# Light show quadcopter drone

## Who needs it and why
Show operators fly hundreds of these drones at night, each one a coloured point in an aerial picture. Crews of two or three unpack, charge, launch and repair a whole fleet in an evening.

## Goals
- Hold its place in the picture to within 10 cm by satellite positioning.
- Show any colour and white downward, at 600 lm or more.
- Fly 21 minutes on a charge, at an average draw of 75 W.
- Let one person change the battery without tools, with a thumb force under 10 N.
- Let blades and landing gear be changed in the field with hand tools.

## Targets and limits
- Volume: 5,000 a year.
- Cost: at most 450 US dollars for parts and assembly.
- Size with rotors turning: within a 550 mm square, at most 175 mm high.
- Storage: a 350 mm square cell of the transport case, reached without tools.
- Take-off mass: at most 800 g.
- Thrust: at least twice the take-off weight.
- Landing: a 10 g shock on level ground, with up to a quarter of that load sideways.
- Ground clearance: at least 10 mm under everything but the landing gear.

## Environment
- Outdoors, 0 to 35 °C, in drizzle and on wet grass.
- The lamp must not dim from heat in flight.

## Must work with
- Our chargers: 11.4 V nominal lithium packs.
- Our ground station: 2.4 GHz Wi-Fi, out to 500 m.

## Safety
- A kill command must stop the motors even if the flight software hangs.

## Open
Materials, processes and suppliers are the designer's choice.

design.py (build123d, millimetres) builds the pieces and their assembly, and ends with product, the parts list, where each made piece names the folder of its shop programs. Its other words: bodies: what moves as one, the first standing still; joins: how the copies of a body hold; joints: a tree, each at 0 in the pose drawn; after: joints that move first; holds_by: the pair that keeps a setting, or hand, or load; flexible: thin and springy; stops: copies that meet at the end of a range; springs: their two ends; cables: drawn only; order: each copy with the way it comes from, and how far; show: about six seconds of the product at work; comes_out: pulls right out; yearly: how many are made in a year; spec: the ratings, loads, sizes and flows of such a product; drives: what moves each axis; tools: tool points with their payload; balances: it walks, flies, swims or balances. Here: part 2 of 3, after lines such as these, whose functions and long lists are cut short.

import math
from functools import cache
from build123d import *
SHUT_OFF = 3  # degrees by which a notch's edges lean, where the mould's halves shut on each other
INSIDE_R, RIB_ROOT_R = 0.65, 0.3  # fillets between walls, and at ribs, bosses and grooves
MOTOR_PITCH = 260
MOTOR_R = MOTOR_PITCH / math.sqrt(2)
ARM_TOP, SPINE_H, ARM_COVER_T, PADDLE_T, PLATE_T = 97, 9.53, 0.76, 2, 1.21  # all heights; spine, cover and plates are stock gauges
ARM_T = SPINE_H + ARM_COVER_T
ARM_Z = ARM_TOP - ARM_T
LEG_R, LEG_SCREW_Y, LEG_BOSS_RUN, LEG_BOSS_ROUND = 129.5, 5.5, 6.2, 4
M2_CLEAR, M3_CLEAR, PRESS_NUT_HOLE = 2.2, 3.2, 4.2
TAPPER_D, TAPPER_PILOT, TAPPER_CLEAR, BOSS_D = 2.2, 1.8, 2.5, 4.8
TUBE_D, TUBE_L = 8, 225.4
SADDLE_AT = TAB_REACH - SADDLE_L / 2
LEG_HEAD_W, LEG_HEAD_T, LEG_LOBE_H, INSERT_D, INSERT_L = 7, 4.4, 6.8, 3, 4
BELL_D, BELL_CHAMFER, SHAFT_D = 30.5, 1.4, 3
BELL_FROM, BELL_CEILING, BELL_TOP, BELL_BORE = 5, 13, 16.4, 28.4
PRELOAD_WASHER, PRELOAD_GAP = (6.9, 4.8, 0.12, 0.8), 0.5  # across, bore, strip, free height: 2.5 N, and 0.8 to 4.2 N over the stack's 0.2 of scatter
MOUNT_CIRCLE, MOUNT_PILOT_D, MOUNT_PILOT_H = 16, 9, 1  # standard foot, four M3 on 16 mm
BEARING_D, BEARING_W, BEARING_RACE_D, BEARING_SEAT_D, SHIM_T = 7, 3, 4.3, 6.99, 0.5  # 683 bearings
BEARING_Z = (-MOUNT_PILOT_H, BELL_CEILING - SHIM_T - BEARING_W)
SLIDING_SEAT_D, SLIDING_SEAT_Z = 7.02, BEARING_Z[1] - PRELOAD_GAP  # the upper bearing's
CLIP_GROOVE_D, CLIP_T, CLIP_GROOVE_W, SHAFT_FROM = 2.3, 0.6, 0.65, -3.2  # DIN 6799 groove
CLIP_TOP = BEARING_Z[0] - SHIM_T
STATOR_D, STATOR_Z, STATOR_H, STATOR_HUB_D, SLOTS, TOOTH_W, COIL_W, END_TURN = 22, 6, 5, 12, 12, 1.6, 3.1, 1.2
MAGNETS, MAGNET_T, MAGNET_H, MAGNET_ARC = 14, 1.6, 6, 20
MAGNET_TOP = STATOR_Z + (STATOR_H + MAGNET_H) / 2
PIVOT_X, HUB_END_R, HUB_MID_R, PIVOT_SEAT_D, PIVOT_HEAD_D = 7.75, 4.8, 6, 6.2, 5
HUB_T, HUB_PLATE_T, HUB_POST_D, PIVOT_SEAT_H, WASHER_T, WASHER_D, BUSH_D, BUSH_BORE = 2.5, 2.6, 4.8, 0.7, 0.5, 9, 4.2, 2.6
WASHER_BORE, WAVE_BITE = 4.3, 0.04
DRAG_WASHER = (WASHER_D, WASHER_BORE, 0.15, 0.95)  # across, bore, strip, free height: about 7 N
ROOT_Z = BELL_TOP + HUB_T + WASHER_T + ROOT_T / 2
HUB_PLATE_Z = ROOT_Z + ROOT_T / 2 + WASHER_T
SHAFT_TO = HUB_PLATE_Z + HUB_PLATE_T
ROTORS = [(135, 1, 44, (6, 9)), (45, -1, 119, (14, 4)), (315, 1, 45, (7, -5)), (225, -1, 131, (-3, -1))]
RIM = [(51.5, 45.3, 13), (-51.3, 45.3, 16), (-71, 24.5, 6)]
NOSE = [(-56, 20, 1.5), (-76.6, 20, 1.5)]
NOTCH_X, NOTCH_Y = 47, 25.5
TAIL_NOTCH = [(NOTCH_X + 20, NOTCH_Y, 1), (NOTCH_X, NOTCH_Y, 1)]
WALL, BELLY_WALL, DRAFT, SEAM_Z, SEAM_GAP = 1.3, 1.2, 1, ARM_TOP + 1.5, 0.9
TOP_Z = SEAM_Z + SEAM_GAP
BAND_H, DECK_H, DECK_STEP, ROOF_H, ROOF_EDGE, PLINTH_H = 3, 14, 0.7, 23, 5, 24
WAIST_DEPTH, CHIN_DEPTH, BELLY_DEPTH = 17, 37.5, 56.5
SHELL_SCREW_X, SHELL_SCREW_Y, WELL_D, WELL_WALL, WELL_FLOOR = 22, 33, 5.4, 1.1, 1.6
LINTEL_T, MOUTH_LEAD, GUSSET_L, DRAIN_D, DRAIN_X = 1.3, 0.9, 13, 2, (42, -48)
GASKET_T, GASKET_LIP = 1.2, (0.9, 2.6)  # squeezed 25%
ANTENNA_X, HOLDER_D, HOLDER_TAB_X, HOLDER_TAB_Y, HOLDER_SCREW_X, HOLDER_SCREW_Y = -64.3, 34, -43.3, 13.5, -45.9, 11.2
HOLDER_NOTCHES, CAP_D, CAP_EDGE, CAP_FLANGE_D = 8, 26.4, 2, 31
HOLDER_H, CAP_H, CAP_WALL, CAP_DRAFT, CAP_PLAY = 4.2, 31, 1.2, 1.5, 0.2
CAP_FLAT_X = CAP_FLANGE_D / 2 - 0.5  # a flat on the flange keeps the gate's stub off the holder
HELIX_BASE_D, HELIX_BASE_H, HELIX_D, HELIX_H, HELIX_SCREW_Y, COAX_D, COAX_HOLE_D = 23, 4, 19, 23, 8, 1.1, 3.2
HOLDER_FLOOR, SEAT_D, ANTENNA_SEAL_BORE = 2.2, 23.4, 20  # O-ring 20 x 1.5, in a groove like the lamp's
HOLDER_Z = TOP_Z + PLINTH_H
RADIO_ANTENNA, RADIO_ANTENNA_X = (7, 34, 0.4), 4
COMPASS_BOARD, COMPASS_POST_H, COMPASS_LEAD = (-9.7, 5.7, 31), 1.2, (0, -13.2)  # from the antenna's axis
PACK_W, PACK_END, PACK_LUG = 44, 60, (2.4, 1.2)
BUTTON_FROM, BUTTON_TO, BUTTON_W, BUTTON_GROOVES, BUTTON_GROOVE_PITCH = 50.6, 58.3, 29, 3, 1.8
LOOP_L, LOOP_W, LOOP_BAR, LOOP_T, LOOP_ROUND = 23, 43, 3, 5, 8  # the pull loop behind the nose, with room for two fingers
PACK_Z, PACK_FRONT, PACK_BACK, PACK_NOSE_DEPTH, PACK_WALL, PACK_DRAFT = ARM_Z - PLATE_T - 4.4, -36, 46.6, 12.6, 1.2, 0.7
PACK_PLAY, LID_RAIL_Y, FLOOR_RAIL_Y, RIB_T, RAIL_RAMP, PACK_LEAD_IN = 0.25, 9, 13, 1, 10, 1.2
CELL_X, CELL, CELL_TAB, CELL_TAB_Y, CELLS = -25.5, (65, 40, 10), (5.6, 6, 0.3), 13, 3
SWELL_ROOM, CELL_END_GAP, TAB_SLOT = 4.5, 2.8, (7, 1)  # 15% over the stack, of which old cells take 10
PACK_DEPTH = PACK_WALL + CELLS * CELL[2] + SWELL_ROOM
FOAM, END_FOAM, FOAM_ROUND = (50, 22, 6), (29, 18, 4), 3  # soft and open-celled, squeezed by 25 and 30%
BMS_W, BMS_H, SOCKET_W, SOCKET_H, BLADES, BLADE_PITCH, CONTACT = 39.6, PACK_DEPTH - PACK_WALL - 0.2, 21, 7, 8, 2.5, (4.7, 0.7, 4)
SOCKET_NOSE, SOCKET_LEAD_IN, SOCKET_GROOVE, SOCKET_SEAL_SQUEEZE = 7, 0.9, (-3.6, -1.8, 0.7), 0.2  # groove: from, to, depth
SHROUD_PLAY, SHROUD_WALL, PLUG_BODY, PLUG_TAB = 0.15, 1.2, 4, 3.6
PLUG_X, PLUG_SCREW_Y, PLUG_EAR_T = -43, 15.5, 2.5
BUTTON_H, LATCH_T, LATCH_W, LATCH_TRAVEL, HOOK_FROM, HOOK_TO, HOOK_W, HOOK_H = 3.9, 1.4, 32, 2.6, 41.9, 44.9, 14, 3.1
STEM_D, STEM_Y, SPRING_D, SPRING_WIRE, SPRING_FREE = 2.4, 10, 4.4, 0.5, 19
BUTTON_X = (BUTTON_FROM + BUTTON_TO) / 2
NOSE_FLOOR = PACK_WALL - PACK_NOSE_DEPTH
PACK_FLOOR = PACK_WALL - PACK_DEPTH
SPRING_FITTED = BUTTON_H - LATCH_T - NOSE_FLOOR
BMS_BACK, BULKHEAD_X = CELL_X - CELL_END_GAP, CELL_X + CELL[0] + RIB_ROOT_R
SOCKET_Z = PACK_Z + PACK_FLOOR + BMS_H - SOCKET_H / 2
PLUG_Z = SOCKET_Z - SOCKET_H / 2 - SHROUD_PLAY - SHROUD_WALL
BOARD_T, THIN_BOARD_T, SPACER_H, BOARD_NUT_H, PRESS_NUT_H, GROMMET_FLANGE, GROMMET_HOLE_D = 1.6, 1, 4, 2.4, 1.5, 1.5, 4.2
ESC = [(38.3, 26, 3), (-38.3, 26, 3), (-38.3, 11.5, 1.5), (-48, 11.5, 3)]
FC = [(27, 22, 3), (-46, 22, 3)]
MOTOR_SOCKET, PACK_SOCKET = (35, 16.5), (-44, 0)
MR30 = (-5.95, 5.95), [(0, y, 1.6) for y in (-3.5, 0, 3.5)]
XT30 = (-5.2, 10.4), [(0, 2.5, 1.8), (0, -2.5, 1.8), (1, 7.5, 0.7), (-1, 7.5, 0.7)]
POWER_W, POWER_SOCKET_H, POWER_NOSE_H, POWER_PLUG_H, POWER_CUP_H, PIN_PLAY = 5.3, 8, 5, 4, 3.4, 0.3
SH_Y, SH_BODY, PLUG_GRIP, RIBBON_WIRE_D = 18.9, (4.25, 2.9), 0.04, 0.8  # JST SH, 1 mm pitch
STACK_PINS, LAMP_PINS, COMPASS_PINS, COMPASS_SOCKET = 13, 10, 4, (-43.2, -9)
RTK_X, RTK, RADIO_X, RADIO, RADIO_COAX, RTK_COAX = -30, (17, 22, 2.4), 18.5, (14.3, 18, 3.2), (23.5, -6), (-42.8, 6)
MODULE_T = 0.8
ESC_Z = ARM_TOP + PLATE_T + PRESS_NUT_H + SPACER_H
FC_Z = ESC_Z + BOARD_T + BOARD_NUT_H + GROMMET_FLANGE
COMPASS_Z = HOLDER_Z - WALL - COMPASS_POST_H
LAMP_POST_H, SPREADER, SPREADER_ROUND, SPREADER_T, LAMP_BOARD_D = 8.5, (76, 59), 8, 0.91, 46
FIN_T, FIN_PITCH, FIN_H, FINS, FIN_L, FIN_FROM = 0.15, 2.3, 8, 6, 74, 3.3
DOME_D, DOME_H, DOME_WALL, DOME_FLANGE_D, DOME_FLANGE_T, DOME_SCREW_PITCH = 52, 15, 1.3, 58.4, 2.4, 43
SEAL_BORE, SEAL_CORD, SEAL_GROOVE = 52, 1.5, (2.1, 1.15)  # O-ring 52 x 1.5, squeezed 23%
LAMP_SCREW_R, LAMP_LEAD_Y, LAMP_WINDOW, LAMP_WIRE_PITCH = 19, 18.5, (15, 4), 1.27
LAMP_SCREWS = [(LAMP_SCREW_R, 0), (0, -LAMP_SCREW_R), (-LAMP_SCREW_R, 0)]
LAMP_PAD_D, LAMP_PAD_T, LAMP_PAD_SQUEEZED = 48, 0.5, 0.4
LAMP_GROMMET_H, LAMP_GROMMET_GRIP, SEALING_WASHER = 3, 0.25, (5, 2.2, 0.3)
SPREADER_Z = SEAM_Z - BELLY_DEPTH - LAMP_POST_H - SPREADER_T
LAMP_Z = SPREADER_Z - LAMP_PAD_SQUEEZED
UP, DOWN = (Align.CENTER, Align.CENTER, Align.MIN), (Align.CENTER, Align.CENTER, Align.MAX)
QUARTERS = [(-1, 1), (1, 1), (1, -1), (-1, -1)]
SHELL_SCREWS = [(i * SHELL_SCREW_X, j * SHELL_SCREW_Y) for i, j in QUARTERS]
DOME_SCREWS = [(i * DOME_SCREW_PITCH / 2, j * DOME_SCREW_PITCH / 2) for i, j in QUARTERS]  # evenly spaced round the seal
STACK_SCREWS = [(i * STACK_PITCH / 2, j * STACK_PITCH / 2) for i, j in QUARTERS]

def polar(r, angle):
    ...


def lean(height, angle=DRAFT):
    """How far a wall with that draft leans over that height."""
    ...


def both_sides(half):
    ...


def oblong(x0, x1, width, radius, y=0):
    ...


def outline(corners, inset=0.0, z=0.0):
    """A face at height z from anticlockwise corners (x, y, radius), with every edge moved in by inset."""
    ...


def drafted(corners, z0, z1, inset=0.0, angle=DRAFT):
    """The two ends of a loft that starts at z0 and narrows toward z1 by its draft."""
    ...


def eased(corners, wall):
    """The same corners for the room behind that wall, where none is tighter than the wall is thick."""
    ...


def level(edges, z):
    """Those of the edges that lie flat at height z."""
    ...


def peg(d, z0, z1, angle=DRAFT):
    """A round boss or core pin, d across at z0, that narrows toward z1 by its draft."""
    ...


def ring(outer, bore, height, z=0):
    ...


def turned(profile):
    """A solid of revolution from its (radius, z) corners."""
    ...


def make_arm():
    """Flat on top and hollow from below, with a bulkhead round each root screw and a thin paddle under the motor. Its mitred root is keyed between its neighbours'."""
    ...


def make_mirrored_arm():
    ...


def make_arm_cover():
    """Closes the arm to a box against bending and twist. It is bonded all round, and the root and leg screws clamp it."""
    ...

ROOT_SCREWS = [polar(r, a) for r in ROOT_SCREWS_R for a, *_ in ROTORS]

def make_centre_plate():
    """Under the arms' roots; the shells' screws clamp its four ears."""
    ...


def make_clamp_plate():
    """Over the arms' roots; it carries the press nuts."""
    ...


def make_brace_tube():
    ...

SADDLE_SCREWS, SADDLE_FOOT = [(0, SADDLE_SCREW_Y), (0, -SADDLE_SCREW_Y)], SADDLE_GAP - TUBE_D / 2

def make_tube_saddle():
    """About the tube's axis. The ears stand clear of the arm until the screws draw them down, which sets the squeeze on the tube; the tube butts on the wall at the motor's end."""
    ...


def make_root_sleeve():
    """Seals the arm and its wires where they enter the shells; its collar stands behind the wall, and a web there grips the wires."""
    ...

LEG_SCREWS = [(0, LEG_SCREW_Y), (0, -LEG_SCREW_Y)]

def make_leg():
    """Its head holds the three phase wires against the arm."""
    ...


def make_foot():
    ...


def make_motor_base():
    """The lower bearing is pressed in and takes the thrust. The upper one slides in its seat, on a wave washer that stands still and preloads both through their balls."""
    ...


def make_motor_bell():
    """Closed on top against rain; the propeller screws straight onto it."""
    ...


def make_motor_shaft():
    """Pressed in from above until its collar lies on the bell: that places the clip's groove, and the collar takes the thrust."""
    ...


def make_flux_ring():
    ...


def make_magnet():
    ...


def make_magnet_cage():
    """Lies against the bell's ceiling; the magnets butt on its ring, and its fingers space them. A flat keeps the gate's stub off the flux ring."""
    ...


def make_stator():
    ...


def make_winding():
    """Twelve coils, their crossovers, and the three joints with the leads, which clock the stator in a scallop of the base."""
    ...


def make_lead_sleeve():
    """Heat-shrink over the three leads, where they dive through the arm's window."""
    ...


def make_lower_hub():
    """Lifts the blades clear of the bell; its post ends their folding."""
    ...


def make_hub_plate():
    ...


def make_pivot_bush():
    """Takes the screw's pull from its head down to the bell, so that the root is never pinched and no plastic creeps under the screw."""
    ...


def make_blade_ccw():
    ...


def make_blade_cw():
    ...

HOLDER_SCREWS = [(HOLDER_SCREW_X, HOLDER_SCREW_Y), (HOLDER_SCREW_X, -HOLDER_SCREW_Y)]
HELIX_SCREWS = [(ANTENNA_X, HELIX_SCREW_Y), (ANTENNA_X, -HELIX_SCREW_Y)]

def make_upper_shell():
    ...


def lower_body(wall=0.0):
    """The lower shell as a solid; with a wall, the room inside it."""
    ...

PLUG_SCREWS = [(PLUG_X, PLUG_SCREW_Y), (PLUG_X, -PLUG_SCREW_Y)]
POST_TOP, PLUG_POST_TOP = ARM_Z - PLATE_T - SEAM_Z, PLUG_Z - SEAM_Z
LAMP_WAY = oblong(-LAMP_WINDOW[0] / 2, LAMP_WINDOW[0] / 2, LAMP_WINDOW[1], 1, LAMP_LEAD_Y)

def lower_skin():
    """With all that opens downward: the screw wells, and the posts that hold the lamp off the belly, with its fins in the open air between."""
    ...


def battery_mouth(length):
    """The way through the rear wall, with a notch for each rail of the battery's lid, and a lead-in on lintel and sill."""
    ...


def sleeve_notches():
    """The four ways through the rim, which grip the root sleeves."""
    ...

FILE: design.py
def make_lower_shell():
    """The boards lie dry under the upper shell; the battery's bay is open at its mouth, and drains through the belly."""
    belly, bed = -BELLY_DEPTH, PACK_Z - PACK_DEPTH - SEAM_Z - 0.05
    with BuildPart() as room:
        add(lower_body(BELLY_WALL))
        with Locations(*SHELL_SCREWS):
            add(peg(WELL_D + 2 * WELL_WALL + 2 * lean(BELLY_DEPTH, 0.6), belly, POST_TOP, 0.6), mode=Mode.SUBTRACT)
        fillet(room.edges(Select.NEW), RIB_ROOT_R)
        with Locations(*PLUG_SCREWS):
            add(peg(BOSS_D + 0.8, belly, PLUG_POST_TOP, 0.6), mode=Mode.SUBTRACT)
        for x, y in PLUG_SCREWS:  # gussets take the push of the battery
            loft([outline(oblong(x - reach, x - 1.9, web, 0.3, y), z=z) for reach, web, z in ((GUSSET_L, RIB_T + 0.3, belly), (3.6, RIB_T - 0.15, PLUG_POST_TOP - 0.5))], mode=Mode.SUBTRACT)
            fillet(room.edges(Select.NEW), RIB_ROOT_R)
        # the battery runs on two floor rails, between four guide ribs
        for side in (1, -1):
            loft(drafted(oblong(PACK_FRONT + 2, NOTCH_X, RIB_T + 0.2, 0.3, side * FLOOR_RAIL_Y), belly, bed), mode=Mode.SUBTRACT)
            fillet(room.edges(Select.NEW), RIB_ROOT_R)
        reach = SHELL_SCREW_Y - PACK_W / 2
        for x, y in SHELL_SCREWS:
            rib = oblong(x - 0.8, x + 0.8, reach, 0.5, y - math.copysign(reach / 2, y))
            loft(drafted(rib, belly, PACK_Z - SEAM_Z - 2, angle=0.55), mode=Mode.SUBTRACT)
            fillet(room.edges(Select.NEW), RIB_ROOT_R)
    with BuildPart() as shell:
        add(lower_skin())
        add(room.part, mode=Mode.SUBTRACT)
        add(battery_mouth(4 + LINTEL_T), mode=Mode.SUBTRACT)
        with Locations(*((x, 0, belly + BELLY_WALL) for x in DRAIN_X)):
            Hole(DRAIN_D / 2, BELLY_WALL)
        add(sleeve_notches(), mode=Mode.SUBTRACT)
        loft(drafted(LAMP_WAY, belly + BELLY_WALL, belly - LAMP_POST_H, -lean(LAMP_POST_H, 0.6), 0.6), mode=Mode.SUBTRACT)
        with Locations(*((x, y, POST_TOP) for x, y in SHELL_SCREWS)):
            Hole(TAPPER_CLEAR / 2, WELL_FLOOR)
        with Locations(*PLUG_SCREWS):
            add(peg(TAPPER_PILOT, PLUG_POST_TOP, PLUG_POST_TOP - 8, 0.5), mode=Mode.SUBTRACT)
    return shell.part


def rim_plan(inset):
    with BuildSketch() as plan:
        add(outline(both_sides(RIM), inset))
        add(outline(eased(both_sides(NOSE), inset), inset))
        add(outline(both_sides(TAIL_NOTCH), -inset), mode=Mode.SUBTRACT)
    return plan.sketch


def make_shell_gasket():
    """An L in section: the flat leg lies between the rims, the upright one inside the upper shell."""
    with BuildPart() as gasket:
        extrude(rim_plan(0.1), GASKET_T)
        extrude(rim_plan(WALL + 0.1), GASKET_LIP[1])
        extrude(rim_plan(WALL + 0.1 + GASKET_LIP[0]), GASKET_LIP[1], mode=Mode.SUBTRACT)
    return gasket.part


# ---------------------------------------------------------------- antennas

HOLDER_TAB = [(HOLDER_TAB_X - ANTENNA_X, HOLDER_TAB_Y, 2.6), (2, HOLDER_D / 2 - 0.6, 0.5)]


def holder_skin():
    with BuildPart() as skin:
        add(peg(HOLDER_D, 0, HOLDER_H))
        loft(drafted(both_sides(HOLDER_TAB), 0, HOLDER_H))
        with BuildSketch(Plane.XY.offset(WALL)):
            add(outline(both_sides(HOLDER_TAB), 1.1))
            Circle(HOLDER_D / 2, mode=Mode.SUBTRACT)
            with Locations(*((x - ANTENNA_X, y) for x, y in HOLDER_SCREWS)):
                Circle(BOSS_D / 2, mode=Mode.SUBTRACT)
            with Locations((HOLDER_D / 2, 3.5), (HOLDER_D / 2, -3.5)):
                Rectangle(8, RIB_T, mode=Mode.SUBTRACT)
            for x, y in HOLDER_SCREWS:
                with PolarLocations(HOLDER_D / 2, 1, math.degrees(math.atan2(y, x - ANTENNA_X))):
                    Rectangle(8, RIB_T, mode=Mode.SUBTRACT)
        extrude(amount=HOLDER_H, mode=Mode.SUBTRACT)
        with Locations((0, 0, HOLDER_FLOOR)):
            Cylinder(CAP_FLANGE_D / 2 + CAP_PLAY, HOLDER_H, align=UP, mode=Mode.SUBTRACT)
        with Locations((0, 0, HOLDER_H - 0.8)):
            with PolarLocations(HOLDER_D / 2 - 1, HOLDER_NOTCHES - 2, 67.5, 270):
                Box(3, 4, 1, align=UP, mode=Mode.SUBTRACT)
    return skin.part


def make_antenna_holder():
    """A ring for the cap and a ribbed tab that reaches back onto the roof."""
    middle = ANTENNA_SEAL_BORE + SEAL_CORD
    with BuildPart() as holder:
        add(holder_skin())
        add(ring(middle + SEAL_GROOVE[0], middle - SEAL_GROOVE[0], SEAL_GROOVE[1]), mode=Mode.SUBTRACT)
        for d, places in ((TAPPER_PILOT, HOLDER_SCREWS), (M2_CLEAR, HELIX_SCREWS), (COAX_HOLE_D, [(ANTENNA_X, 0)])):
            with Locations(*((x - ANTENNA_X, y) for x, y in places)):
                Hole(d / 2)
    return holder.part


def cap_body(wall=0.0):
    with BuildPart() as body:
        add(peg(CAP_D + 2 * lean(CAP_H, CAP_DRAFT) - 2 * wall, 0, CAP_H - wall, CAP_DRAFT))
        fillet(body.edges().sort_by(Axis.Z)[-1], CAP_EDGE - wall)
        if not wall:
            Cylinder(CAP_FLANGE_D / 2, WALL, align=UP)
            split(bisect_by=Plane.YZ.offset(CAP_FLAT_X), keep=Keep.BOTTOM)
    return body.part


def make_antenna_cap():
    with BuildPart() as cap:
        add(cap_body())
        add(cap_body(CAP_WALL), mode=Mode.SUBTRACT)
    return cap.part


def make_helix_antenna():
    """Four strips wound on a thin former, over a base with the ground plane and amplifier."""
    with BuildSketch(Plane.XY.offset(HELIX_BASE_H)) as former:
        Circle(HELIX_D / 2)
        with PolarLocations(HELIX_D / 2, 4):
            Rectangle(0.6, 2.4)
    with BuildPart() as antenna:
        Cylinder(HELIX_BASE_D / 2, HELIX_BASE_H, align=UP)
        add(Solid.extrude_linear_with_rotation(former.faces()[0], (0, 0, 0), (0, 0, HELIX_H), 150))
        with Locations((0, 0, HELIX_BASE_H + 1)):
            Cylinder(HELIX_D / 2 - 0.8, HELIX_H, align=UP, mode=Mode.SUBTRACT)
        with Locations((0, HELIX_SCREW_Y), (0, -HELIX_SCREW_Y)):
            Cylinder(1, HELIX_BASE_H, align=UP, mode=Mode.SUBTRACT)
    return antenna.part


# ---------------------------------------------------------------- battery

PACK_BOX, PACK_NOSE = oblong(PACK_FRONT, PACK_BACK, PACK_W, 1.6), oblong(PACK_BACK - 8, PACK_END, PACK_W, 1.6)
PACK_LUGS = oblong(NOTCH_X, NOTCH_X + PACK_LUG[0], PACK_W + 2 * PACK_LUG[1], 0.5)
PULL_LOOP = oblong(PACK_BACK - 5, PACK_END + LOOP_L, LOOP_W, LOOP_ROUND)
LOOP_WAY = oblong(PACK_END - 1, PACK_END + LOOP_L - LOOP_BAR, LOOP_W - 2 * LOOP_BAR, LOOP_ROUND - LOOP_BAR)
BUTTON, STEMS = oblong(BUTTON_FROM, BUTTON_TO, BUTTON_W, 1), [(BUTTON_X, STEM_Y), (BUTTON_X, -STEM_Y)]
PLUG_TABS = [(2 * BLADE_PITCH, 3.2), (-2 * BLADE_PITCH, 3.2), (BLADE_PITCH / 2, 1), (-BLADE_PITCH / 2, 1)]  # plus, return, hold, alarm: place and width


def case_body(wall=0.0):
    with BuildPart() as body:
        loft(drafted(eased(PACK_BOX, wall), 0, wall - PACK_DEPTH, wall, PACK_DRAFT))
        if not wall:  # the nose then closes over the loop's front end
            loft(drafted(PULL_LOOP, 0, -LOOP_T, angle=PACK_DRAFT))
            loft(drafted(LOOP_WAY, 0, -LOOP_T, angle=-PACK_DRAFT), mode=Mode.SUBTRACT)
        loft(drafted(eased(PACK_NOSE, wall), 0, wall - PACK_NOSE_DEPTH, wall, PACK_DRAFT))
        if wall:
            fillet(level(body.edges(), PACK_FLOOR) + level(body.edges(), NOSE_FLOOR), INSIDE_R)
        else:
            with BuildSketch(Plane.XZ):  # lead-in over the sill
                with Locations((PACK_FRONT + lean(PACK_DEPTH, PACK_DRAFT) - 1, -PACK_DEPTH)):
                    RegularPolygon(PACK_LEAD_IN + 1, 4)
            extrude(amount=PACK_W, both=True, mode=Mode.SUBTRACT)
            loft(drafted(PACK_LUGS, 0, 2 - PACK_NOSE_DEPTH, angle=PACK_DRAFT))
    return body.part


def socket_notch():
    """Through the front wall. Its foot locates the socket, and the potting fills the gaps above."""
    sill = SOCKET_Z - SOCKET_H / 2 - PACK_Z - 0.1
    with BuildPart() as notch:
        loft(drafted(oblong(PACK_FRONT - 3, PACK_FRONT + 3, SOCKET_W + 0.2, 0.2), sill, 0, angle=-SHUT_OFF))
    return notch.part


def make_battery_case():
    """The thumb presses the button while two fingers draw the pack out by its loop; its lugs meet the rear wall before a hard push can strain the plug."""
    rib = RIB_T + 0.3
    with BuildPart() as room:
        add(case_body(PACK_WALL))
        # ribs on each side: a low and a high one make the protection board's slot
        for x, top in ((BMS_BACK - BOARD_T - rib, PACK_FLOOR + 5), (BMS_BACK, -SOCKET_H)):
            for side in (1, -1):
                loft(drafted(oblong(x, x + rib, 6, 0.5, side * (PACK_W / 2 - 0.5)), PACK_FLOOR, top, angle=0.5), mode=Mode.SUBTRACT)
        # the bulkhead stops the cells, and keeps from them the rain that runs in at the button
        loft(drafted(oblong(BULKHEAD_X, BULKHEAD_X + rib + 0.2, PACK_W, 0.5), PACK_FLOOR, 0, angle=0.5), mode=Mode.SUBTRACT)
        fillet(room.edges().filter_by_position(Axis.X, BULKHEAD_X - 0.1, BULKHEAD_X + rib + 0.3) - level(room.edges(), 0), RIB_ROOT_R)
        with Locations(*STEMS):
            add(peg(STEM_D + 2.4, NOSE_FLOOR, -LATCH_T - LATCH_TRAVEL - 0.3, 0.5), mode=Mode.SUBTRACT)
            add(peg(STEM_D + 0.25, 0, NOSE_FLOOR, 0.5))
        with Locations((BUTTON_X, 0)):
            add(peg(SPRING_D - 2 * SPRING_WIRE - 0.6, NOSE_FLOOR, NOSE_FLOOR + 3), mode=Mode.SUBTRACT)
        fillet(level(room.edges(), NOSE_FLOOR).filter_by(lambda edge: edge.is_closed and edge.radius > SPRING_D / 2), RIB_ROOT_R)
    with BuildPart() as case:
        add(case_body())
        add(room.part, mode=Mode.SUBTRACT)
        add(socket_notch(), mode=Mode.SUBTRACT)
        with Locations(((BULKHEAD_X + PACK_BACK) / 2, 0, PACK_FLOOR), (BMS_BACK - BOARD_T - DRAIN_D * 0.8, 0, PACK_FLOOR)):
            Hole(DRAIN_D / 2, PACK_WALL)
    return case.part


def make_battery_lid():
    """Its rails run under the centre plate, and their ramps lead a sagging pack under its edge; its lips locate it for the weld."""
    start, top = PACK_FRONT + 2 * PACK_LEAD_IN, ARM_Z - PLATE_T - PACK_Z - PACK_PLAY
    with BuildPart() as lid:
        with BuildSketch():
            add(outline(oblong(PACK_FRONT, PACK_END, PACK_W, 1.6)))
            add(outline(BUTTON, -0.15), mode=Mode.SUBTRACT)
            add(outline(oblong(HOOK_FROM, HOOK_TO, HOOK_W, 0.2), -0.2), mode=Mode.SUBTRACT)
        extrude(amount=PACK_WALL)
        for side in (1, -1):
            loft(drafted(oblong(start - 0.3, PACK_BACK, RIB_T + 0.1, 0.4, side * LID_RAIL_Y), 0, top, -lean(PACK_WALL)))
            fillet(level(lid.edges(Select.NEW), PACK_WALL), RIB_ROOT_R)
            for ends in ((CELL_X, BULKHEAD_X), (BULKHEAD_X + 2, PACK_END - 3)):
                extrude(outline(oblong(*ends, RIB_T, 0.3, side * (PACK_W / 2 - PACK_WALL - 0.1 - RIB_T / 2))), -0.8)
        with BuildSketch(Plane.XZ):
            Polygon((PACK_FRONT, PACK_WALL / 2), (PACK_FRONT + PACK_LEAD_IN, PACK_WALL), (start, PACK_WALL), (start + RAIL_RAMP, top), (PACK_FRONT, top), align=None)
        extrude(amount=PACK_W, both=True, mode=Mode.SUBTRACT)
    return lid.part


def latch_skin():
    with BuildPart() as skin:
        extrude(outline(oblong(HOOK_FROM - 0.4, BUTTON_TO + 0.2, LATCH_W, 1)), -LATCH_T)
        loft(drafted(BUTTON, 0, BUTTON_H))
        with Locations((BUTTON_X, 0, BUTTON_H)):
            with GridLocations(BUTTON_GROOVE_PITCH, 0, BUTTON_GROOVES, 1):
                Box(0.8, BUTTON_W - 2.4, 0.8, mode=Mode.SUBTRACT)
        with BuildSketch(Plane.XZ):
            Polygon((HOOK_FROM, 0), (HOOK_TO, 0), (HOOK_TO, HOOK_H), (HOOK_TO - 0.5, HOOK_H), (HOOK_FROM, PACK_WALL), align=None)
        extrude(amount=HOOK_W / 2, both=True)
    return skin.part


def make_battery_latch():
    """The hook's ramp leads it under the wall above the mouth; its upright back stands 0.6 clear of that wall, and holds the pack in."""
    ceiling = BUTTON_H - LATCH_T
    with BuildPart() as latch:
        add(latch_skin())
        loft(drafted(BUTTON, -LATCH_T, ceiling, 1.2), mode=Mode.SUBTRACT)
        with Locations(*STEMS):
            add(peg(STEM_D + 0.1, ceiling, NOSE_FLOOR + LATCH_TRAVEL, 0.5))
        with Locations((BUTTON_X, 0)):
            add(peg(SPRING_D - 2 * SPRING_WIRE - 0.6, ceiling, ceiling - 4))
    return latch.part


def make_cell():
    """A pouch cell; its two tabs pass through the protection board and are soldered on the open side."""
    with BuildPart() as cell:
        with BuildSketch(Plane.YZ):
            RectangleRounded(*CELL[1:], 2)
        extrude(amount=CELL[0])
        with Locations((0, CELL_TAB_Y), (0, -CELL_TAB_Y)):
            Box(*CELL_TAB, align=(Align.MAX, Align.CENTER, Align.CENTER))
    return cell.part


def foam_pad(size):
    with BuildPart() as pad:
        with BuildSketch():
            RectangleRounded(*size[:2], FOAM_ROUND)
        extrude(amount=size[2])
    return pad.part


def make_cell_pad():
    """Holds the stack down, and gives as the cells swell."""
    return foam_pad(FOAM)


def make_end_pad():
    """Between the cells' ends and the protection board's pins; it takes a knock off the tabs."""
    return foam_pad(END_FOAM)


def socket_section(x, grow=0.0):
    """Across the socket's nose."""
    return Plane.YZ.offset(x) * outline(oblong(-SOCKET_W / 2, SOCKET_W / 2, SOCKET_H, 1.2), -grow)


def make_battery_socket():
    """Sprung forks grip the plug's blades; its shoulders bear on the case's front wall when the pack is drawn off."""
    depth, shoulder, (start, end, groove) = BMS_BACK - BOARD_T - PACK_FRONT, PACK_WALL + 0.15, SOCKET_GROOVE
    with BuildPart() as socket:
        loft([socket_section(-SOCKET_NOSE, -SOCKET_LEAD_IN), socket_section(SOCKET_LEAD_IN - SOCKET_NOSE), socket_section(start)], ruled=True)
        extrude(socket_section(start, -groove), end - start)
        extrude(socket_section(end), -end)
        Box(depth, SOCKET_W, SOCKET_H, align=(Align.MIN, Align.CENTER, Align.CENTER))
        with Locations((shoulder, 0)):
            Box(depth - shoulder, SOCKET_W + 3, SOCKET_H, align=(Align.MIN, Align.CENTER, Align.CENTER))
        with Locations((-SOCKET_NOSE, 0)), GridLocations(0, BLADE_PITCH, 1, BLADES):
            Box(CONTACT[0] + 0.3, CONTACT[1] + 2 * SHROUD_PLAY, CONTACT[2] + 0.6, align=(Align.MIN, Align.CENTER, Align.CENTER), mode=Mode.SUBTRACT)
    return socket.part

def make_socket_seal():
    """A ridged band round the socket's nose, which the plug's shroud squeezes by a fifth."""
    start, end, groove = SOCKET_GROOVE
    start, end = start + 0.1, end - 0.1
    with BuildPart() as seal:
        loft([socket_section(start, -0.1), socket_section((start + end) / 2, SHROUD_PLAY + SOCKET_SEAL_SQUEEZE), socket_section(end, -0.1)], ruled=True)
        extrude(socket_section(start, -groove), end - start, mode=Mode.SUBTRACT)
    return seal.part


def make_battery_plug():
    """Three blades to a pole, with the hold and alarm blades between them. The shroud lines the socket up 2 mm before the blades meet it."""
    mid, back, rim, grow = PLUG_X - PACK_FRONT, -SOCKET_NOSE - PLUG_BODY, -0.3, SHROUD_PLAY + SHROUD_WALL
    with BuildPart() as plug:
        extrude(socket_section(back, grow), rim - back)
        with BuildSketch(Plane.XY.offset(PLUG_Z - SOCKET_Z)):
            with Locations((mid, 0)):
                SlotCenterToCenter(2 * PLUG_SCREW_Y, 5, rotation=90)
        extrude(amount=PLUG_EAR_T)
        with Locations((mid, PLUG_SCREW_Y), (mid, -PLUG_SCREW_Y)):
            Hole(TAPPER_CLEAR / 2)
        loft([socket_section(-SOCKET_NOSE, SHROUD_PLAY), socket_section(rim - 0.8, SHROUD_PLAY), socket_section(rim, SHROUD_PLAY + 0.6)], ruled=True, mode=Mode.SUBTRACT)
        with Locations((-SOCKET_NOSE, 0)), GridLocations(0, BLADE_PITCH, 1, BLADES):
            Box(*CONTACT, align=(Align.MIN, Align.CENTER, Align.CENTER))
        for y, width in PLUG_TABS:
            with Locations((back, y)):
                Box(PLUG_TAB, width, 0.8, align=(Align.MAX, Align.CENTER, Align.CENTER))
    return plug.part


# ---------------------------------------------------------------- boards and lamp

MOTOR_SOCKETS = [(i * MOTOR_SOCKET[0], j * MOTOR_SOCKET[1]) for i, j in QUARTERS]
TAB_SLOTS = [(side * CELL_TAB_Y, (k + 0.5) * CELL[2] + (TAB_SLOT[1] - CELL_TAB[2] - BMS_H) / 2) for k in range(CELLS) for side in (1, -1)]  # each tab lies on its slot's plated wall


def pins_of(kind, at):
    """Where a power socket's pins pass through the speed controller, and the holes' diameters."""
    return [((at[0] + x, at[1] + y), d + PIN_PLAY) for x, y, d in kind[1]]


def make_speed_controller():
    with BuildPart() as board:
        extrude(outline(both_sides(ESC)), BOARD_T)
        with Locations(*STACK_SCREWS):
            Hole(M3_CLEAR / 2)
        for at, d in (*pins_of(XT30, PACK_SOCKET), *(pin for socket in MOTOR_SOCKETS for pin in pins_of(MR30, socket))):
            with Locations(at):
                Hole(d / 2)
    return board.part


def make_flight_controller():
    with BuildPart() as board:
        extrude(outline(both_sides(FC)), BOARD_T)
        with Locations(*STACK_SCREWS):
            Hole(GROMMET_HOLE_D / 2)
    return board.part


def make_protection_board():
    with BuildPart() as board:
        with BuildSketch():
            RectangleRounded(BMS_W, BMS_H, 1)
            with Locations(*TAB_SLOTS):
                SlotOverall(*TAB_SLOT, mode=Mode.SUBTRACT)
        extrude(amount=BOARD_T)
    return board.part


def make_compass_board():
    """Hangs under the antenna on the helix's screws, 45 mm from the nearest motor bridge; its own y is the craft's -y."""
    with BuildPart() as board:
        extrude(outline(oblong(*COMPASS_BOARD, 1.5)), THIN_BOARD_T)
        Hole(COAX_HOLE_D / 2)
        with Locations((0, HELIX_SCREW_Y), (0, -HELIX_SCREW_Y)):
            Hole(M2_CLEAR / 2)
    return board.part


def make_lamp_board():
    """It hangs with its emitters down, so its own y is the craft's -y."""
    with BuildPart() as board:
        Cylinder(LAMP_BOARD_D / 2, THIN_BOARD_T, align=UP)
        with Locations(*((x, -y) for x, y in LAMP_SCREWS)):
            Hole(TAPPER_CLEAR / 2)
    return board.part


LAMP_PAD_NOTCH = oblong(-LAMP_WINDOW[0] / 2, LAMP_WINDOW[0] / 2, 3 * LAMP_WINDOW[1], 1, LAMP_LEAD_Y + LAMP_WINDOW[1])


def make_thermal_pad():
    """Carries the lamp board's heat to the spreader, and insulates the one from the other."""
    with BuildPart() as pad:
        with BuildSketch():
            Circle(LAMP_PAD_D / 2)
            add(outline(LAMP_PAD_NOTCH), mode=Mode.SUBTRACT)
        extrude(amount=LAMP_PAD_T)
        with Locations(*LAMP_SCREWS):
            Hole(M3_CLEAR / 2)
    return pad.part


def make_lamp_grommet():
    """Stops the lamp cable's way across the joint of belly and spreader, and keeps the wires off the spreader's edge."""
    with BuildPart() as grommet:
        with BuildSketch():
            RectangleRounded(*(size + 2 * LAMP_GROMMET_GRIP for size in LAMP_WINDOW), 1 + LAMP_GROMMET_GRIP)
            with GridLocations(LAMP_WIRE_PITCH, 0, LAMP_PINS, 1):
                Circle(RIBBON_WIRE_D / 2 - 0.05, mode=Mode.SUBTRACT)
        extrude(amount=LAMP_GROMMET_H)
    return grommet.part


def make_heat_spreader():
    with BuildPart() as spreader:
        with BuildSketch():
            RectangleRounded(*SPREADER, SPREADER_ROUND)
            add(outline(LAMP_WAY), mode=Mode.SUBTRACT)
        extrude(amount=SPREADER_T)
        with Locations(*DOME_SCREWS, *LAMP_SCREWS):
            Hole(TAPPER_CLEAR / 2)
    return spreader.part


def make_fin_pack():
    """Folded strip; its lower crests are bonded to the spreader, and the air runs through it along the craft."""
    with BuildPart() as pack:
        with BuildSketch(Plane.XZ):
            for k in range(FINS):
                with Locations((k * FIN_PITCH, FIN_H / 2)):
                    Rectangle(FIN_T, FIN_H)
            for k in range(FINS - 1):
                with Locations(((k + 0.5) * FIN_PITCH, FIN_H - FIN_T / 2 if k % 2 else FIN_T / 2)):
                    Rectangle(FIN_PITCH, FIN_T)
        extrude(amount=-FIN_L)
    return pack.part


DOME_BALL = (DOME_D ** 2 / 4 + DOME_H ** 2) / (2 * DOME_H)
DOME_CENTRE = (0, 0, DOME_BALL - DOME_H - DOME_FLANGE_T)


def diffuser_skin():
    with BuildPart() as skin:
        with Locations(DOME_CENTRE):
            Sphere(DOME_BALL)
        split(bisect_by=Plane.XY.offset(-DOME_FLANGE_T), keep=Keep.BOTTOM)
        with BuildSketch():
            Circle(DOME_FLANGE_D / 2)
            with Locations(*DOME_SCREWS):
                Circle(BOSS_D / 2 + 1)
        extrude(amount=-DOME_FLANGE_T)
        fillet(level(skin.edges(), -DOME_FLANGE_T).filter_by(lambda edge: edge.is_closed), INSIDE_R)
    return skin.part


def make_diffuser():
    middle = SEAL_BORE + SEAL_CORD
    with BuildPart() as room:
        with Locations(DOME_CENTRE):
            Sphere(DOME_BALL - DOME_WALL)
        split(bisect_by=Plane.XY.offset(-DOME_FLANGE_T), keep=Keep.BOTTOM)
        extrude(room.faces().filter_by(Plane.XY)[0], DOME_FLANGE_T, dir=(0, 0, 1))
        fillet(level(room.edges(), -DOME_FLANGE_T), INSIDE_R)
    with BuildPart() as dome:
        add(diffuser_skin())
        add(room.part, mode=Mode.SUBTRACT)
        add(ring(middle + SEAL_GROOVE[0], middle - SEAL_GROOVE[0], -SEAL_GROOVE[1]), mode=Mode.SUBTRACT)
        fillet(level(dome.edges(), -SEAL_GROOVE[1]), RIB_ROOT_R)
        with Locations(*DOME_SCREWS):
            Hole(TAPPER_CLEAR / 2)
    return dome.part


# ---------------------------------------------------------------- standard parts

def socket_screw(d, length, head_d, head_h, key, button=False):
    with BuildPart() as screw:
        Cylinder(head_d / 2, head_h, align=UP)
        fillet(screw.edges().sort_by(Axis.Z)[-1], head_h * (0.8 if button else 0.1))
        Cylinder(d / 2, length, align=DOWN)
        with BuildSketch(Plane.XY.offset(head_h)):
            RegularPolygon(key / 2, 6, major_radius=False)
        extrude(amount=-0.55 * head_h, mode=Mode.SUBTRACT)
    return screw.part


def make_tapping_screw(length):
    with BuildPart() as screw:
        add(turned([(0, -length), (0.2, -length), (TAPPER_D / 2, 1.8 - length), (TAPPER_D / 2, 0), (2.1, 0), (2.1, 1.1), (1.4, 1.8), (0, 1.8)]))
        with Locations((0, 0, 1.8)):
            for turn in (0, 90):
                Box(2.2, 0.5, 1.8, rotation=(0, 0, turn), mode=Mode.SUBTRACT)
    return screw.part


def make_pivot_screw():
    with BuildPart() as screw:
        Cylinder(PIVOT_HEAD_D / 2, 1.5, align=UP)
        fillet(screw.edges().sort_by(Axis.Z)[-1], 0.6)
        Cylinder(2.5 / 2, 12, align=DOWN)
        with Locations((0, 0, 1.5)):
            Box(0.6, PIVOT_HEAD_D, 1.2, mode=Mode.SUBTRACT)
    return screw.part


def make_lock_nut():
    with BuildPart() as nut:
        with BuildSketch():
            RegularPolygon(5.5 / 2, 6, major_radius=False)
        extrude(amount=2.4)
        Cylinder(2.6, 4, align=UP)
        Hole(3 / 2)
    return nut.part


def make_board_nut():
    with BuildPart() as nut:
        with BuildSketch():
            RegularPolygon(5.5 / 2, 6, major_radius=False)
        extrude(amount=BOARD_NUT_H)
        Hole(3 / 2)
    return nut.part


def make_wave_washer(size, gap):
    """One bow, pressed down from its free height into that gap."""
    across, bore, strip, free = size
    rise = gap + WAVE_BITE - strip
    radius = (across ** 2 / 4 + rise ** 2) / (2 * rise)
    with BuildPart() as washer:
        with BuildSketch(Plane.YZ):
            with Locations((0, rise - radius)):
                Circle(radius + strip)
                Circle(radius, mode=Mode.SUBTRACT)
        extrude(amount=across, both=True)
        add(ring(across, bore, free), mode=Mode.INTERSECT)
    return washer.part


def make_e_clip():
    with BuildPart() as clip:
        with BuildSketch():
            Circle(3)
            Circle(CLIP_GROOVE_D / 2, mode=Mode.SUBTRACT)
            Rectangle(4, 1.94, align=(Align.MIN, Align.CENTER), mode=Mode.SUBTRACT)
        extrude(amount=CLIP_T)
    return clip.part


def make_seal(bore):
    with BuildPart() as seal:
        Torus((bore + SEAL_CORD) / 2, SEAL_CORD / 2)
    return seal.part


def make_grommet():
    neck, top = GROMMET_HOLE_D / 2, BOARD_T + GROMMET_FLANGE
    return turned([(1.5, -GROMMET_FLANGE), (2.7, -GROMMET_FLANGE), (2.7, 0), (neck, 0), (neck, BOARD_T), (2.7, BOARD_T), (2.7, top), (1.5, top)])


def slab(size):
    with BuildPart() as part:
        Box(*size, align=UP)
    return part.part


def make_module(size, *sockets):
    """A small board under a shield can, which leaves a corner free for a coaxial socket."""
    with BuildPart() as module:
        Box(*size[:2], MODULE_T, align=UP)
        Box(size[0] - 1, size[1] - 1.6, size[2], align=UP)
        for x, y in sockets:
            with Locations((x, y, MODULE_T)):
                Box(5, 5, size[2], align=UP, mode=Mode.SUBTRACT)
    return module.part


def make_signal_socket(pins):
    """Side entry, the mouth toward +y, with a keyway in its roof."""
    w, (d, h) = pins + 2, SH_BODY
    with BuildPart() as socket:
        Box(w, d, h, align=UP)
        with Locations((0, d / 2, h / 2)):
            Box(w - 1.4, 6, h - 1, mode=Mode.SUBTRACT)
        with Locations((w / 4, d / 2, h - 0.5)):
            Box(1, 6, 0.5, mode=Mode.SUBTRACT)
    return socket.part


def make_signal_plug(pins):
    w, (d, h) = pins + 2, SH_BODY
    with BuildPart() as plug:
        with Locations((0, d / 2, h / 2)):
            Box(w - 1.4 + PLUG_GRIP, 3, h - 1, align=(Align.CENTER, Align.MAX, Align.CENTER))
            Box(w, 2, h - 0.2, align=(Align.CENTER, Align.MIN, Align.CENTER))
        with Locations((w / 4, d / 2, h - 0.5)):
            Box(0.8, 3, 0.3, align=(Align.CENTER, Align.MAX, Align.CENTER))
    return plug.part


def power_section(kind, z, inset=0.0):
    """One end is round and one square, which keys the plug."""
    (start, end), half = kind[0], POWER_W / 2
    return outline([(half, end, 1), (-half, end, 1), (-half, start, half - 0.2), (half, start, half - 0.2)], inset, z)


def make_power_socket(kind):
    """Hangs under its board, mouth down, on pins that are soldered through."""
    with BuildPart() as socket:
        extrude(power_section(kind, -POWER_SOCKET_H), POWER_SOCKET_H)
        extrude(power_section(kind, -POWER_SOCKET_H, 0.6), POWER_NOSE_H + 0.2, mode=Mode.SUBTRACT)
        for x, y, d in kind[1]:
            with Locations((x, y)):
                Cylinder(d / 2, BOARD_T + 0.8, align=UP)
    return socket.part


def make_power_plug(kind):
    """The leads leave its cups sideways."""
    back = -POWER_SOCKET_H - POWER_PLUG_H
    with BuildPart() as plug:
        extrude(power_section(kind, back), POWER_PLUG_H)
        extrude(power_section(kind, -POWER_SOCKET_H, 0.6 - PLUG_GRIP / 2), POWER_NOSE_H)
        for x, y, d in kind[1]:
            with Locations((x, y, back)):
                Cylinder(d / 2 + 0.3, POWER_CUP_H, align=DOWN)
    return plug.part


# ---------------------------------------------------------------- places

FLIP = Rot(180, 0, 0)
ARMS = [Rot(0, 0, bearing) for bearing, *_ in ROTORS]
MOTORS = [arm * Pos(MOTOR_R, 0, ARM_TOP) for arm in ARMS]
HUBS = [Pos(motor.position) * Rot(0, 0, hub) for motor, (_, _, hub, _) in zip(MOTORS, ROTORS)]
PINS = [hub * Rot(0, 0, half) * Pos(PIVOT_X, 0, 0) for hub in HUBS for half in (0, 180)]
BLADE_POSES = [(sense, angle) for _, sense, _, angles in ROTORS for angle in angles]
SADDLES = [Pos(i * (MOTOR_PITCH / 2 - SADDLE_AT), j * MOTOR_PITCH / 2, ARM_TOP + TUBE_D / 2) * Rot(0, 0, 90 - 90 * i) for i, j in QUARTERS]
LEGS = [arm * Pos(LEG_R, 0, ARM_Z) for arm in ARMS]
STACK_SOCKETS = [Pos(0, -SH_Y, z + BOARD_T) * Rot(0, 0, 180) for z in (ESC_Z, FC_Z)]
LAMP_PORT, COMPASS_PORT = Pos(0, SH_Y, FC_Z + BOARD_T), Pos(*COMPASS_SOCKET, FC_Z + BOARD_T) * Rot(0, 0, 90)
COAX_SOCKETS = [Pos(*RTK_COAX, FC_Z + BOARD_T), Pos(*RADIO_COAX, FC_Z + BOARD_T + MODULE_T)]
PACK = Pos(0, 0, PACK_Z)

if __name__ == "__main__":
    arm, tube, saddle, sleeve, leg, foot = make_arm(), make_brace_tube(), make_tube_saddle(), make_root_sleeve(), make_leg(), make_foot()
    mirrored_arm, arm_cover = make_mirrored_arm(), make_arm_cover()
    base, bell, shaft, flux_ring, magnet = make_motor_base(), make_motor_bell(), make_motor_shaft(), make_flux_ring(), make_magnet()
    stator, winding, lead_sleeve, clip = make_stator(), make_winding(), make_lead_sleeve(), make_e_clip()
    hub, hub_plate, bush, pivot_screw, blade_ccw, blade_cw = make_lower_hub(), make_hub_plate(), make_pivot_bush(), make_pivot_screw(), make_blade_ccw(), make_blade_cw()
    outer_race = turned([(2.95, 0), (BEARING_D / 2, 0), (BEARING_D / 2, BEARING_W), (2.95, BEARING_W), (2.95, BEARING_W - 0.3), (2.2, BEARING_W - 0.3), (2.2, 0.3), (2.95, 0.3)])
    inner_race, shim = ring(BEARING_RACE_D, SHAFT_D, BEARING_W), ring(BEARING_RACE_D, SHAFT_D + 0.05, SHIM_T)
    washer, insert, spacer = ring(WASHER_D, WASHER_BORE, WASHER_T), ring(INSERT_D, 2, -INSERT_L), ring(5.6, M3_CLEAR, SPACER_H)
    press_nut = turned([(1.5, -0.9), (PRESS_NUT_HOLE / 2, -0.9), (PRESS_NUT_HOLE / 2, 0), (3.15, 0), (3.15, PRESS_NUT_H), (1.5, PRESS_NUT_H)])
    stack_screw, root_screw, motor_screw = (socket_screw(3, length, 5.7, 1.65, 2, True) for length in (32, 14, 6))
    leg_screw, helix_screw, saddle_screw = (socket_screw(2, length, 3.8, 2, 1.5) for length in (14, 8, 6))
    shell_screw, long_tapper, short_tapper = (make_tapping_screw(length) for length in (13, 9.5, 6.5))
    lock_nut, grommet, sealing_washer = make_lock_nut(), make_grommet(), ring(*SEALING_WASHER)
    wave_washer, preload_washer = make_wave_washer(DRAG_WASHER, WASHER_T), make_wave_washer(PRELOAD_WASHER, PRELOAD_GAP)
    cage, cell, fin_pack, board_nut = make_magnet_cage(), make_cell(), make_fin_pack(), make_board_nut()
    stack_socket, stack_plug, motor_socket, motor_plug = make_signal_socket(STACK_PINS), make_signal_plug(STACK_PINS), make_power_socket(MR30), make_power_plug(MR30)
    coax_socket = turned([(0, 0), (1.4, 0), (1.4, 0.4), (1, 0.4), (1, 1.2), (0, 1.2)])
    coax_plug = turned([(1 - PLUG_GRIP / 2, 0.4), (1.3, 0.4), (1.3, 2.3), (0, 2.3), (0, 1.2), (1 - PLUG_GRIP / 2, 1.2)])
    assembly = Compound(children=[
        Pos(0, 0, ARM_Z - PLATE_T) * make_centre_plate(),  # Centre plate-1
        Pos(0, 0, ARM_TOP) * make_clamp_plate(),  # Clamp plate-1
        *[at * Pos(0, 0, ARM_Z + ARM_COVER_T) * arm for at in ARMS[::2]],  # Arm
        *[at * Pos(0, 0, ARM_Z + ARM_COVER_T) * mirrored_arm for at in ARMS[1::2]],  # Mirrored arm
        *[at * Pos(0, 0, ARM_Z) * arm_cover for at in ARMS],  # Arm cover
        *[Pos(x, y, ARM_TOP + PLATE_T) * press_nut for x, y in ROOT_SCREWS],  # Press nut
        *[Pos(x, y, ARM_Z - PLATE_T) * FLIP * stack_screw for x, y in ROOT_SCREWS[:4]],  # Stack screw
        *[Pos(x, y, ARM_Z - PLATE_T) * FLIP * root_screw for x, y in ROOT_SCREWS[4:]],  # Root screw
        *[at * Pos(0, 0, ARM_Z) * sleeve for at in ARMS],  # Root sleeve
        *[Pos(0, side * MOTOR_PITCH / 2, ARM_TOP + TUBE_D / 2) * tube for side in (1, -1)],  # Brace tube
        *[at * saddle for at in SADDLES],  # Tube saddle
        *[at * Pos(x, y, SADDLE_FOOT + INSERT_L) * insert for at in SADDLES for x, y in SADDLE_SCREWS],  # Saddle insert
        *[at * Pos(x, y, -TUBE_D / 2 - PADDLE_T) * FLIP * saddle_screw for at in SADDLES for x, y in SADDLE_SCREWS],  # Saddle screw
        *[at * leg for at in LEGS],  # Leg
        *[at * Pos(0, 0, -ARM_Z) * foot for at in LEGS],  # Foot
        *[at * Pos(x, y) * insert for at in LEGS for x, y in LEG_SCREWS],  # Leg insert
        *[at * Pos(x, y, ARM_T) * leg_screw for at in LEGS for x, y in LEG_SCREWS],  # Leg screw
        *[at * base for at in MOTORS],  # Motor base
        *[at * Pos(*polar(MOUNT_CIRCLE / 2, a), -PADDLE_T) * FLIP * motor_screw for at in MOTORS for a in range(45, 360, 90)],  # Motor screw
        *[at * Pos(0, 0, z) * outer_race for at in MOTORS for z in BEARING_Z],  # Bearing outer ring
        *[at * Pos(0, 0, z) * inner_race for at in HUBS for z in BEARING_Z],  # Bearing inner ring
        *[at * Pos(0, 0, STATOR_Z) * stator for at in MOTORS],  # Stator
        *[at * Pos(0, 0, STATOR_Z) * winding for at in MOTORS],  # Winding
        *[at * lead_sleeve for at in MOTORS],  # Lead sleeve
        *[at * bell for at in HUBS],  # Motor bell
        *[at * shaft for at in HUBS],  # Motor shaft
        *[at * Pos(0, 0, BELL_FROM) * flux_ring for at in HUBS],  # Flux ring
        *[at * Pos(0, 0, STATOR_Z + STATOR_H / 2) * Rot(0, 0, k * 360 / MAGNETS) * magnet for at in HUBS for k in range(MAGNETS)],  # Magnet
        *[at * Pos(0, 0, MAGNET_TOP) * cage for at in HUBS],  # Magnet cage
        *[at * Pos(0, 0, SLIDING_SEAT_Z) * preload_washer for at in MOTORS],  # Preload washer
        *[at * Pos(0, 0, z) * shim for at in HUBS for z in (CLIP_TOP, BELL_CEILING - SHIM_T)],  # Shim
        *[at * Pos(0, 0, CLIP_TOP - CLIP_T) * clip for at in HUBS],  # Shaft clip
        *[at * Pos(0, 0, BELL_TOP) * hub for at in HUBS],  # Lower hub
        *[at * Pos(0, 0, HUB_PLATE_Z) * hub_plate for at in HUBS],  # Hub plate
        *[at * Pos(0, 0, BELL_TOP) * bush for at in PINS],  # Pivot bush
        *[at * Pos(0, 0, BELL_TOP + HUB_T) * wave_washer for at in PINS],  # Wave washer
        *[at * Pos(0, 0, HUB_PLATE_Z - WASHER_T) * washer for at in PINS],  # Thrust washer
        *[at * Pos(0, 0, SHAFT_TO - PIVOT_SEAT_H) * pivot_screw for at in PINS],  # Pivot screw
        *[at * Pos(0, 0, ROOT_Z) * Rot(0, 0, angle) * blade_ccw for at, (sense, angle) in zip(PINS, BLADE_POSES) if sense > 0],  # Blade CCW
        *[at * Pos(0, 0, ROOT_Z) * Rot(0, 0, angle) * blade_cw for at, (sense, angle) in zip(PINS, BLADE_POSES) if sense < 0],  # Blade CW
        *[Pos(x, y, ESC_Z - SPACER_H) * spacer for x, y in STACK_SCREWS],  # Stack spacer
        Pos(0, 0, ESC_Z) * make_speed_controller(),  # Speed controller-1
        *[Pos(x, y, ESC_Z + BOARD_T) * board_nut for x, y in STACK_SCREWS],  # Board nut
        *[Pos(x, y, ESC_Z) * motor_socket for x, y in MOTOR_SOCKETS],  # Motor socket
        *[Pos(x, y, ESC_Z) * motor_plug for x, y in MOTOR_SOCKETS],  # Motor plug
        Pos(*PACK_SOCKET, ESC_Z) * make_power_socket(XT30),  # Supply socket-1
        Pos(*PACK_SOCKET, ESC_Z) * make_power_plug(XT30),  # Supply plug-1
        Pos(0, 0, FC_Z) * make_flight_controller(),  # Flight controller-1
        *[Pos(x, y, FC_Z) * grommet for x, y in STACK_SCREWS],  # Damper grommet
        *[Pos(x, y, FC_Z + BOARD_T + GROMMET_FLANGE) * lock_nut for x, y in STACK_SCREWS],  # Stack nut
        Pos(RTK_X, 0, FC_Z + BOARD_T) * make_module(RTK),  # RTK receiver-1
        Pos(RADIO_X, 0, FC_Z + BOARD_T) * make_module(RADIO, (RADIO_COAX[0] - RADIO_X, RADIO_COAX[1])),  # Radio module-1
        *[at * stack_socket for at in STACK_SOCKETS],  # Signal socket
        *[at * stack_plug for at in STACK_SOCKETS],  # Signal plug
        LAMP_PORT * make_signal_socket(LAMP_PINS),  # Lamp socket-1
        LAMP_PORT * make_signal_plug(LAMP_PINS),  # Lamp plug-1
        COMPASS_PORT * make_signal_socket(COMPASS_PINS),  # Compass socket-1
        COMPASS_PORT * make_signal_plug(COMPASS_PINS),  # Compass plug-1
        *[at * coax_socket for at in COAX_SOCKETS],  # Coax socket
        *[at * coax_plug for at in COAX_SOCKETS],  # Coax plug
        Pos(0, 0, SEAM_Z) * make_lower_shell(),  # Lower shell-1
        Pos(0, 0, TOP_Z) * make_upper_shell(),  # Upper shell-1
        Pos(0, 0, SEAM_Z + (SEAM_GAP - GASKET_T) / 2) * make_shell_gasket(),  # Shell gasket-1
        *[Pos(x, y, ARM_Z - PLATE_T - WELL_FLOOR) * FLIP * shell_screw for x, y in SHELL_SCREWS],  # Shell screw
        Pos(ANTENNA_X, 0, HOLDER_Z + SEAL_GROOVE[1] / 2) * make_seal(ANTENNA_SEAL_BORE),  # Antenna seal-1
        Pos(ANTENNA_X, 0, HOLDER_Z) * make_antenna_holder(),  # Antenna holder-1
        Pos(ANTENNA_X, 0, HOLDER_Z + HOLDER_FLOOR) * make_helix_antenna(),  # Helix antenna-1
        Pos(ANTENNA_X, 0, HOLDER_Z + HOLDER_FLOOR) * make_antenna_cap(),  # Antenna cap-1
        *[Pos(x, y, TOP_Z + ROOF_H - WALL) * FLIP * short_tapper for x, y in HOLDER_SCREWS],  # Holder screw
        Pos(ANTENNA_X, 0, COMPASS_Z) * FLIP * make_compass_board(),  # Compass board-1
        *[Pos(x, y, COMPASS_Z - THIN_BOARD_T) * FLIP * helix_screw for x, y in HELIX_SCREWS],  # Helix screw
        Pos(RADIO_ANTENNA_X, 0, TOP_Z + ROOF_H - WALL) * FLIP * slab(RADIO_ANTENNA),  # Radio antenna-1
        Pos(0, 0, SPREADER_Z) * make_heat_spreader(),  # Heat spreader-1
        *[Rot(0, 0, turn) * Pos(FIN_FROM, -FIN_L / 2, SPREADER_Z + SPREADER_T) * fin_pack for turn in (90, 270)],  # Fin pack
        Pos(0, 0, (SPREADER_Z + LAMP_Z - LAMP_PAD_T) / 2) * make_thermal_pad(),  # Thermal pad-1
        Pos(0, 0, LAMP_Z) * FLIP * make_lamp_board(),  # Lamp board-1
        Pos(0, LAMP_LEAD_Y, SPREADER_Z) * make_lamp_grommet(),  # Lamp grommet-1
        *[Pos(x, y, LAMP_Z - THIN_BOARD_T) * FLIP * sealing_washer for x, y in LAMP_SCREWS],  # Sealing washer
        *[Pos(x, y, LAMP_Z - THIN_BOARD_T - SEALING_WASHER[2]) * FLIP * long_tapper for x, y in LAMP_SCREWS],  # Lamp screw
        Pos(0, 0, SPREADER_Z - SEAL_GROOVE[1] / 2) * make_seal(SEAL_BORE),  # Lamp seal-1
        Pos(0, 0, SPREADER_Z) * make_diffuser(),  # Diffuser-1
        *[Pos(x, y, SPREADER_Z - DOME_FLANGE_T) * FLIP * long_tapper for x, y in DOME_SCREWS],  # Diffuser screw
        Pos(PACK_FRONT, 0, SOCKET_Z) * make_battery_plug(),  # Battery plug-1
        *[Pos(x, y, PLUG_Z + PLUG_EAR_T) * long_tapper for x, y in PLUG_SCREWS],  # Plug screw
        PACK * make_battery_case(),  # Battery case-1
        PACK * make_battery_lid(),  # Battery lid-1
        PACK * make_battery_latch(),  # Battery latch-1

        PACK * Pos(BUTTON_X, 0, NOSE_FLOOR) * ring(SPRING_D, SPRING_D - 2 * SPRING_WIRE, SPRING_FITTED),  # Latch spring-1
        *[PACK * Pos(CELL_X, 0, PACK_FLOOR + (k + 0.5) * CELL[2]) * Rot(180 * k, 0, 0) * cell for k in range(CELLS)],  # Cell
        PACK * Pos(CELL_X + CELL[0] / 2, 0, -(SWELL_ROOM + FOAM[2]) / 2) * make_cell_pad(),  # Cell pad-1
        PACK * Pos((BMS_BACK + CELL_X - END_FOAM[2]) / 2, 0, PACK_FLOOR + CELLS * CELL[2] / 2) * Rot(0, 90, 0) * make_end_pad(),  # End pad-1
        PACK * Location(Plane((BMS_BACK, 0, PACK_FLOOR + BMS_H / 2), (0, -1, 0), (-1, 0, 0))) * make_protection_board(),  # Protection board-1
        Pos(PACK_FRONT, 0, SOCKET_Z) * make_battery_socket(),  # Battery socket-1
        Pos(PACK_FRONT, 0, SOCKET_Z) * make_socket_seal(),  # Socket seal-1
    ])


# ---------------------------------------------------------------- product

def copies(piece, count, group=1):
    """The names of one group of that many copies: the second rotor's two bushes are copies("Pivot bush", 2, 2)."""
    return [f"{piece}-{(group - 1) * count + k + 1}" for k in range(count)]


def made(folder, material, finish, **more):
    return {"folder": folder, "material": material, "finish": finish, **more}


def thread(d, pitch, start, end, male=False):
    return {"male": male, "d": d, "pitch": pitch, "from": list(start), "to": list(end)}


def put(names, way, travel, **more):
    return {"put": [names] if isinstance(names, str) else names, "from": list(way), "travel": travel, **more}


def group(name, first, *steps):
    return {"group": name, "steps": [{"put": [first]}, *steps]}


ABOVE, BELOW, BEHIND, AHEAD = (0, 0, 1), (0, 0, -1), (1, 0, 0), (-1, 0, 0)
NUMBERS = range(1, len(ROTORS) + 1)
BLADE_NAMES = [f"Blade {'CCW' if sense > 0 else 'CW'}-{k // 4 * 2 + k % 2 + 1}" for k, (sense, _) in enumerate(BLADE_POSES)]
ARM_NAMES = [f"{'Mirrored arm' if k % 2 else 'Arm'}-{k // 2 + 1}" for k in range(len(ARMS))]
FRAME_ALLOY = "aluminium 6061-T6"
RIBBONS = {"Signal": STACK_PINS, "Lamp": LAMP_PINS, "Compass": COMPASS_PINS}
SOCKET = "sealed blade battery socket, 8 pins at 2.5 mm, 10 A each"
STATOR = "wound stator 2205, 12 slots, 900 rpm/V, 11.4 V 80 W, with three sleeved leads, for a brushless motor"


def rotor_body(n):
    singles = ("Motor bell", "Motor shaft", "Flux ring", "Magnet cage", "Shaft clip", "Lower hub", "Hub plate")
    pairs = ("Bearing inner ring", "Shim", "Pivot bush", "Wave washer", "Thrust washer", "Pivot screw")
    return [*(f"{p}-{n}" for p in singles), *(c for p in pairs for c in copies(p, 2, n)), *copies("Magnet", MAGNETS, n)]
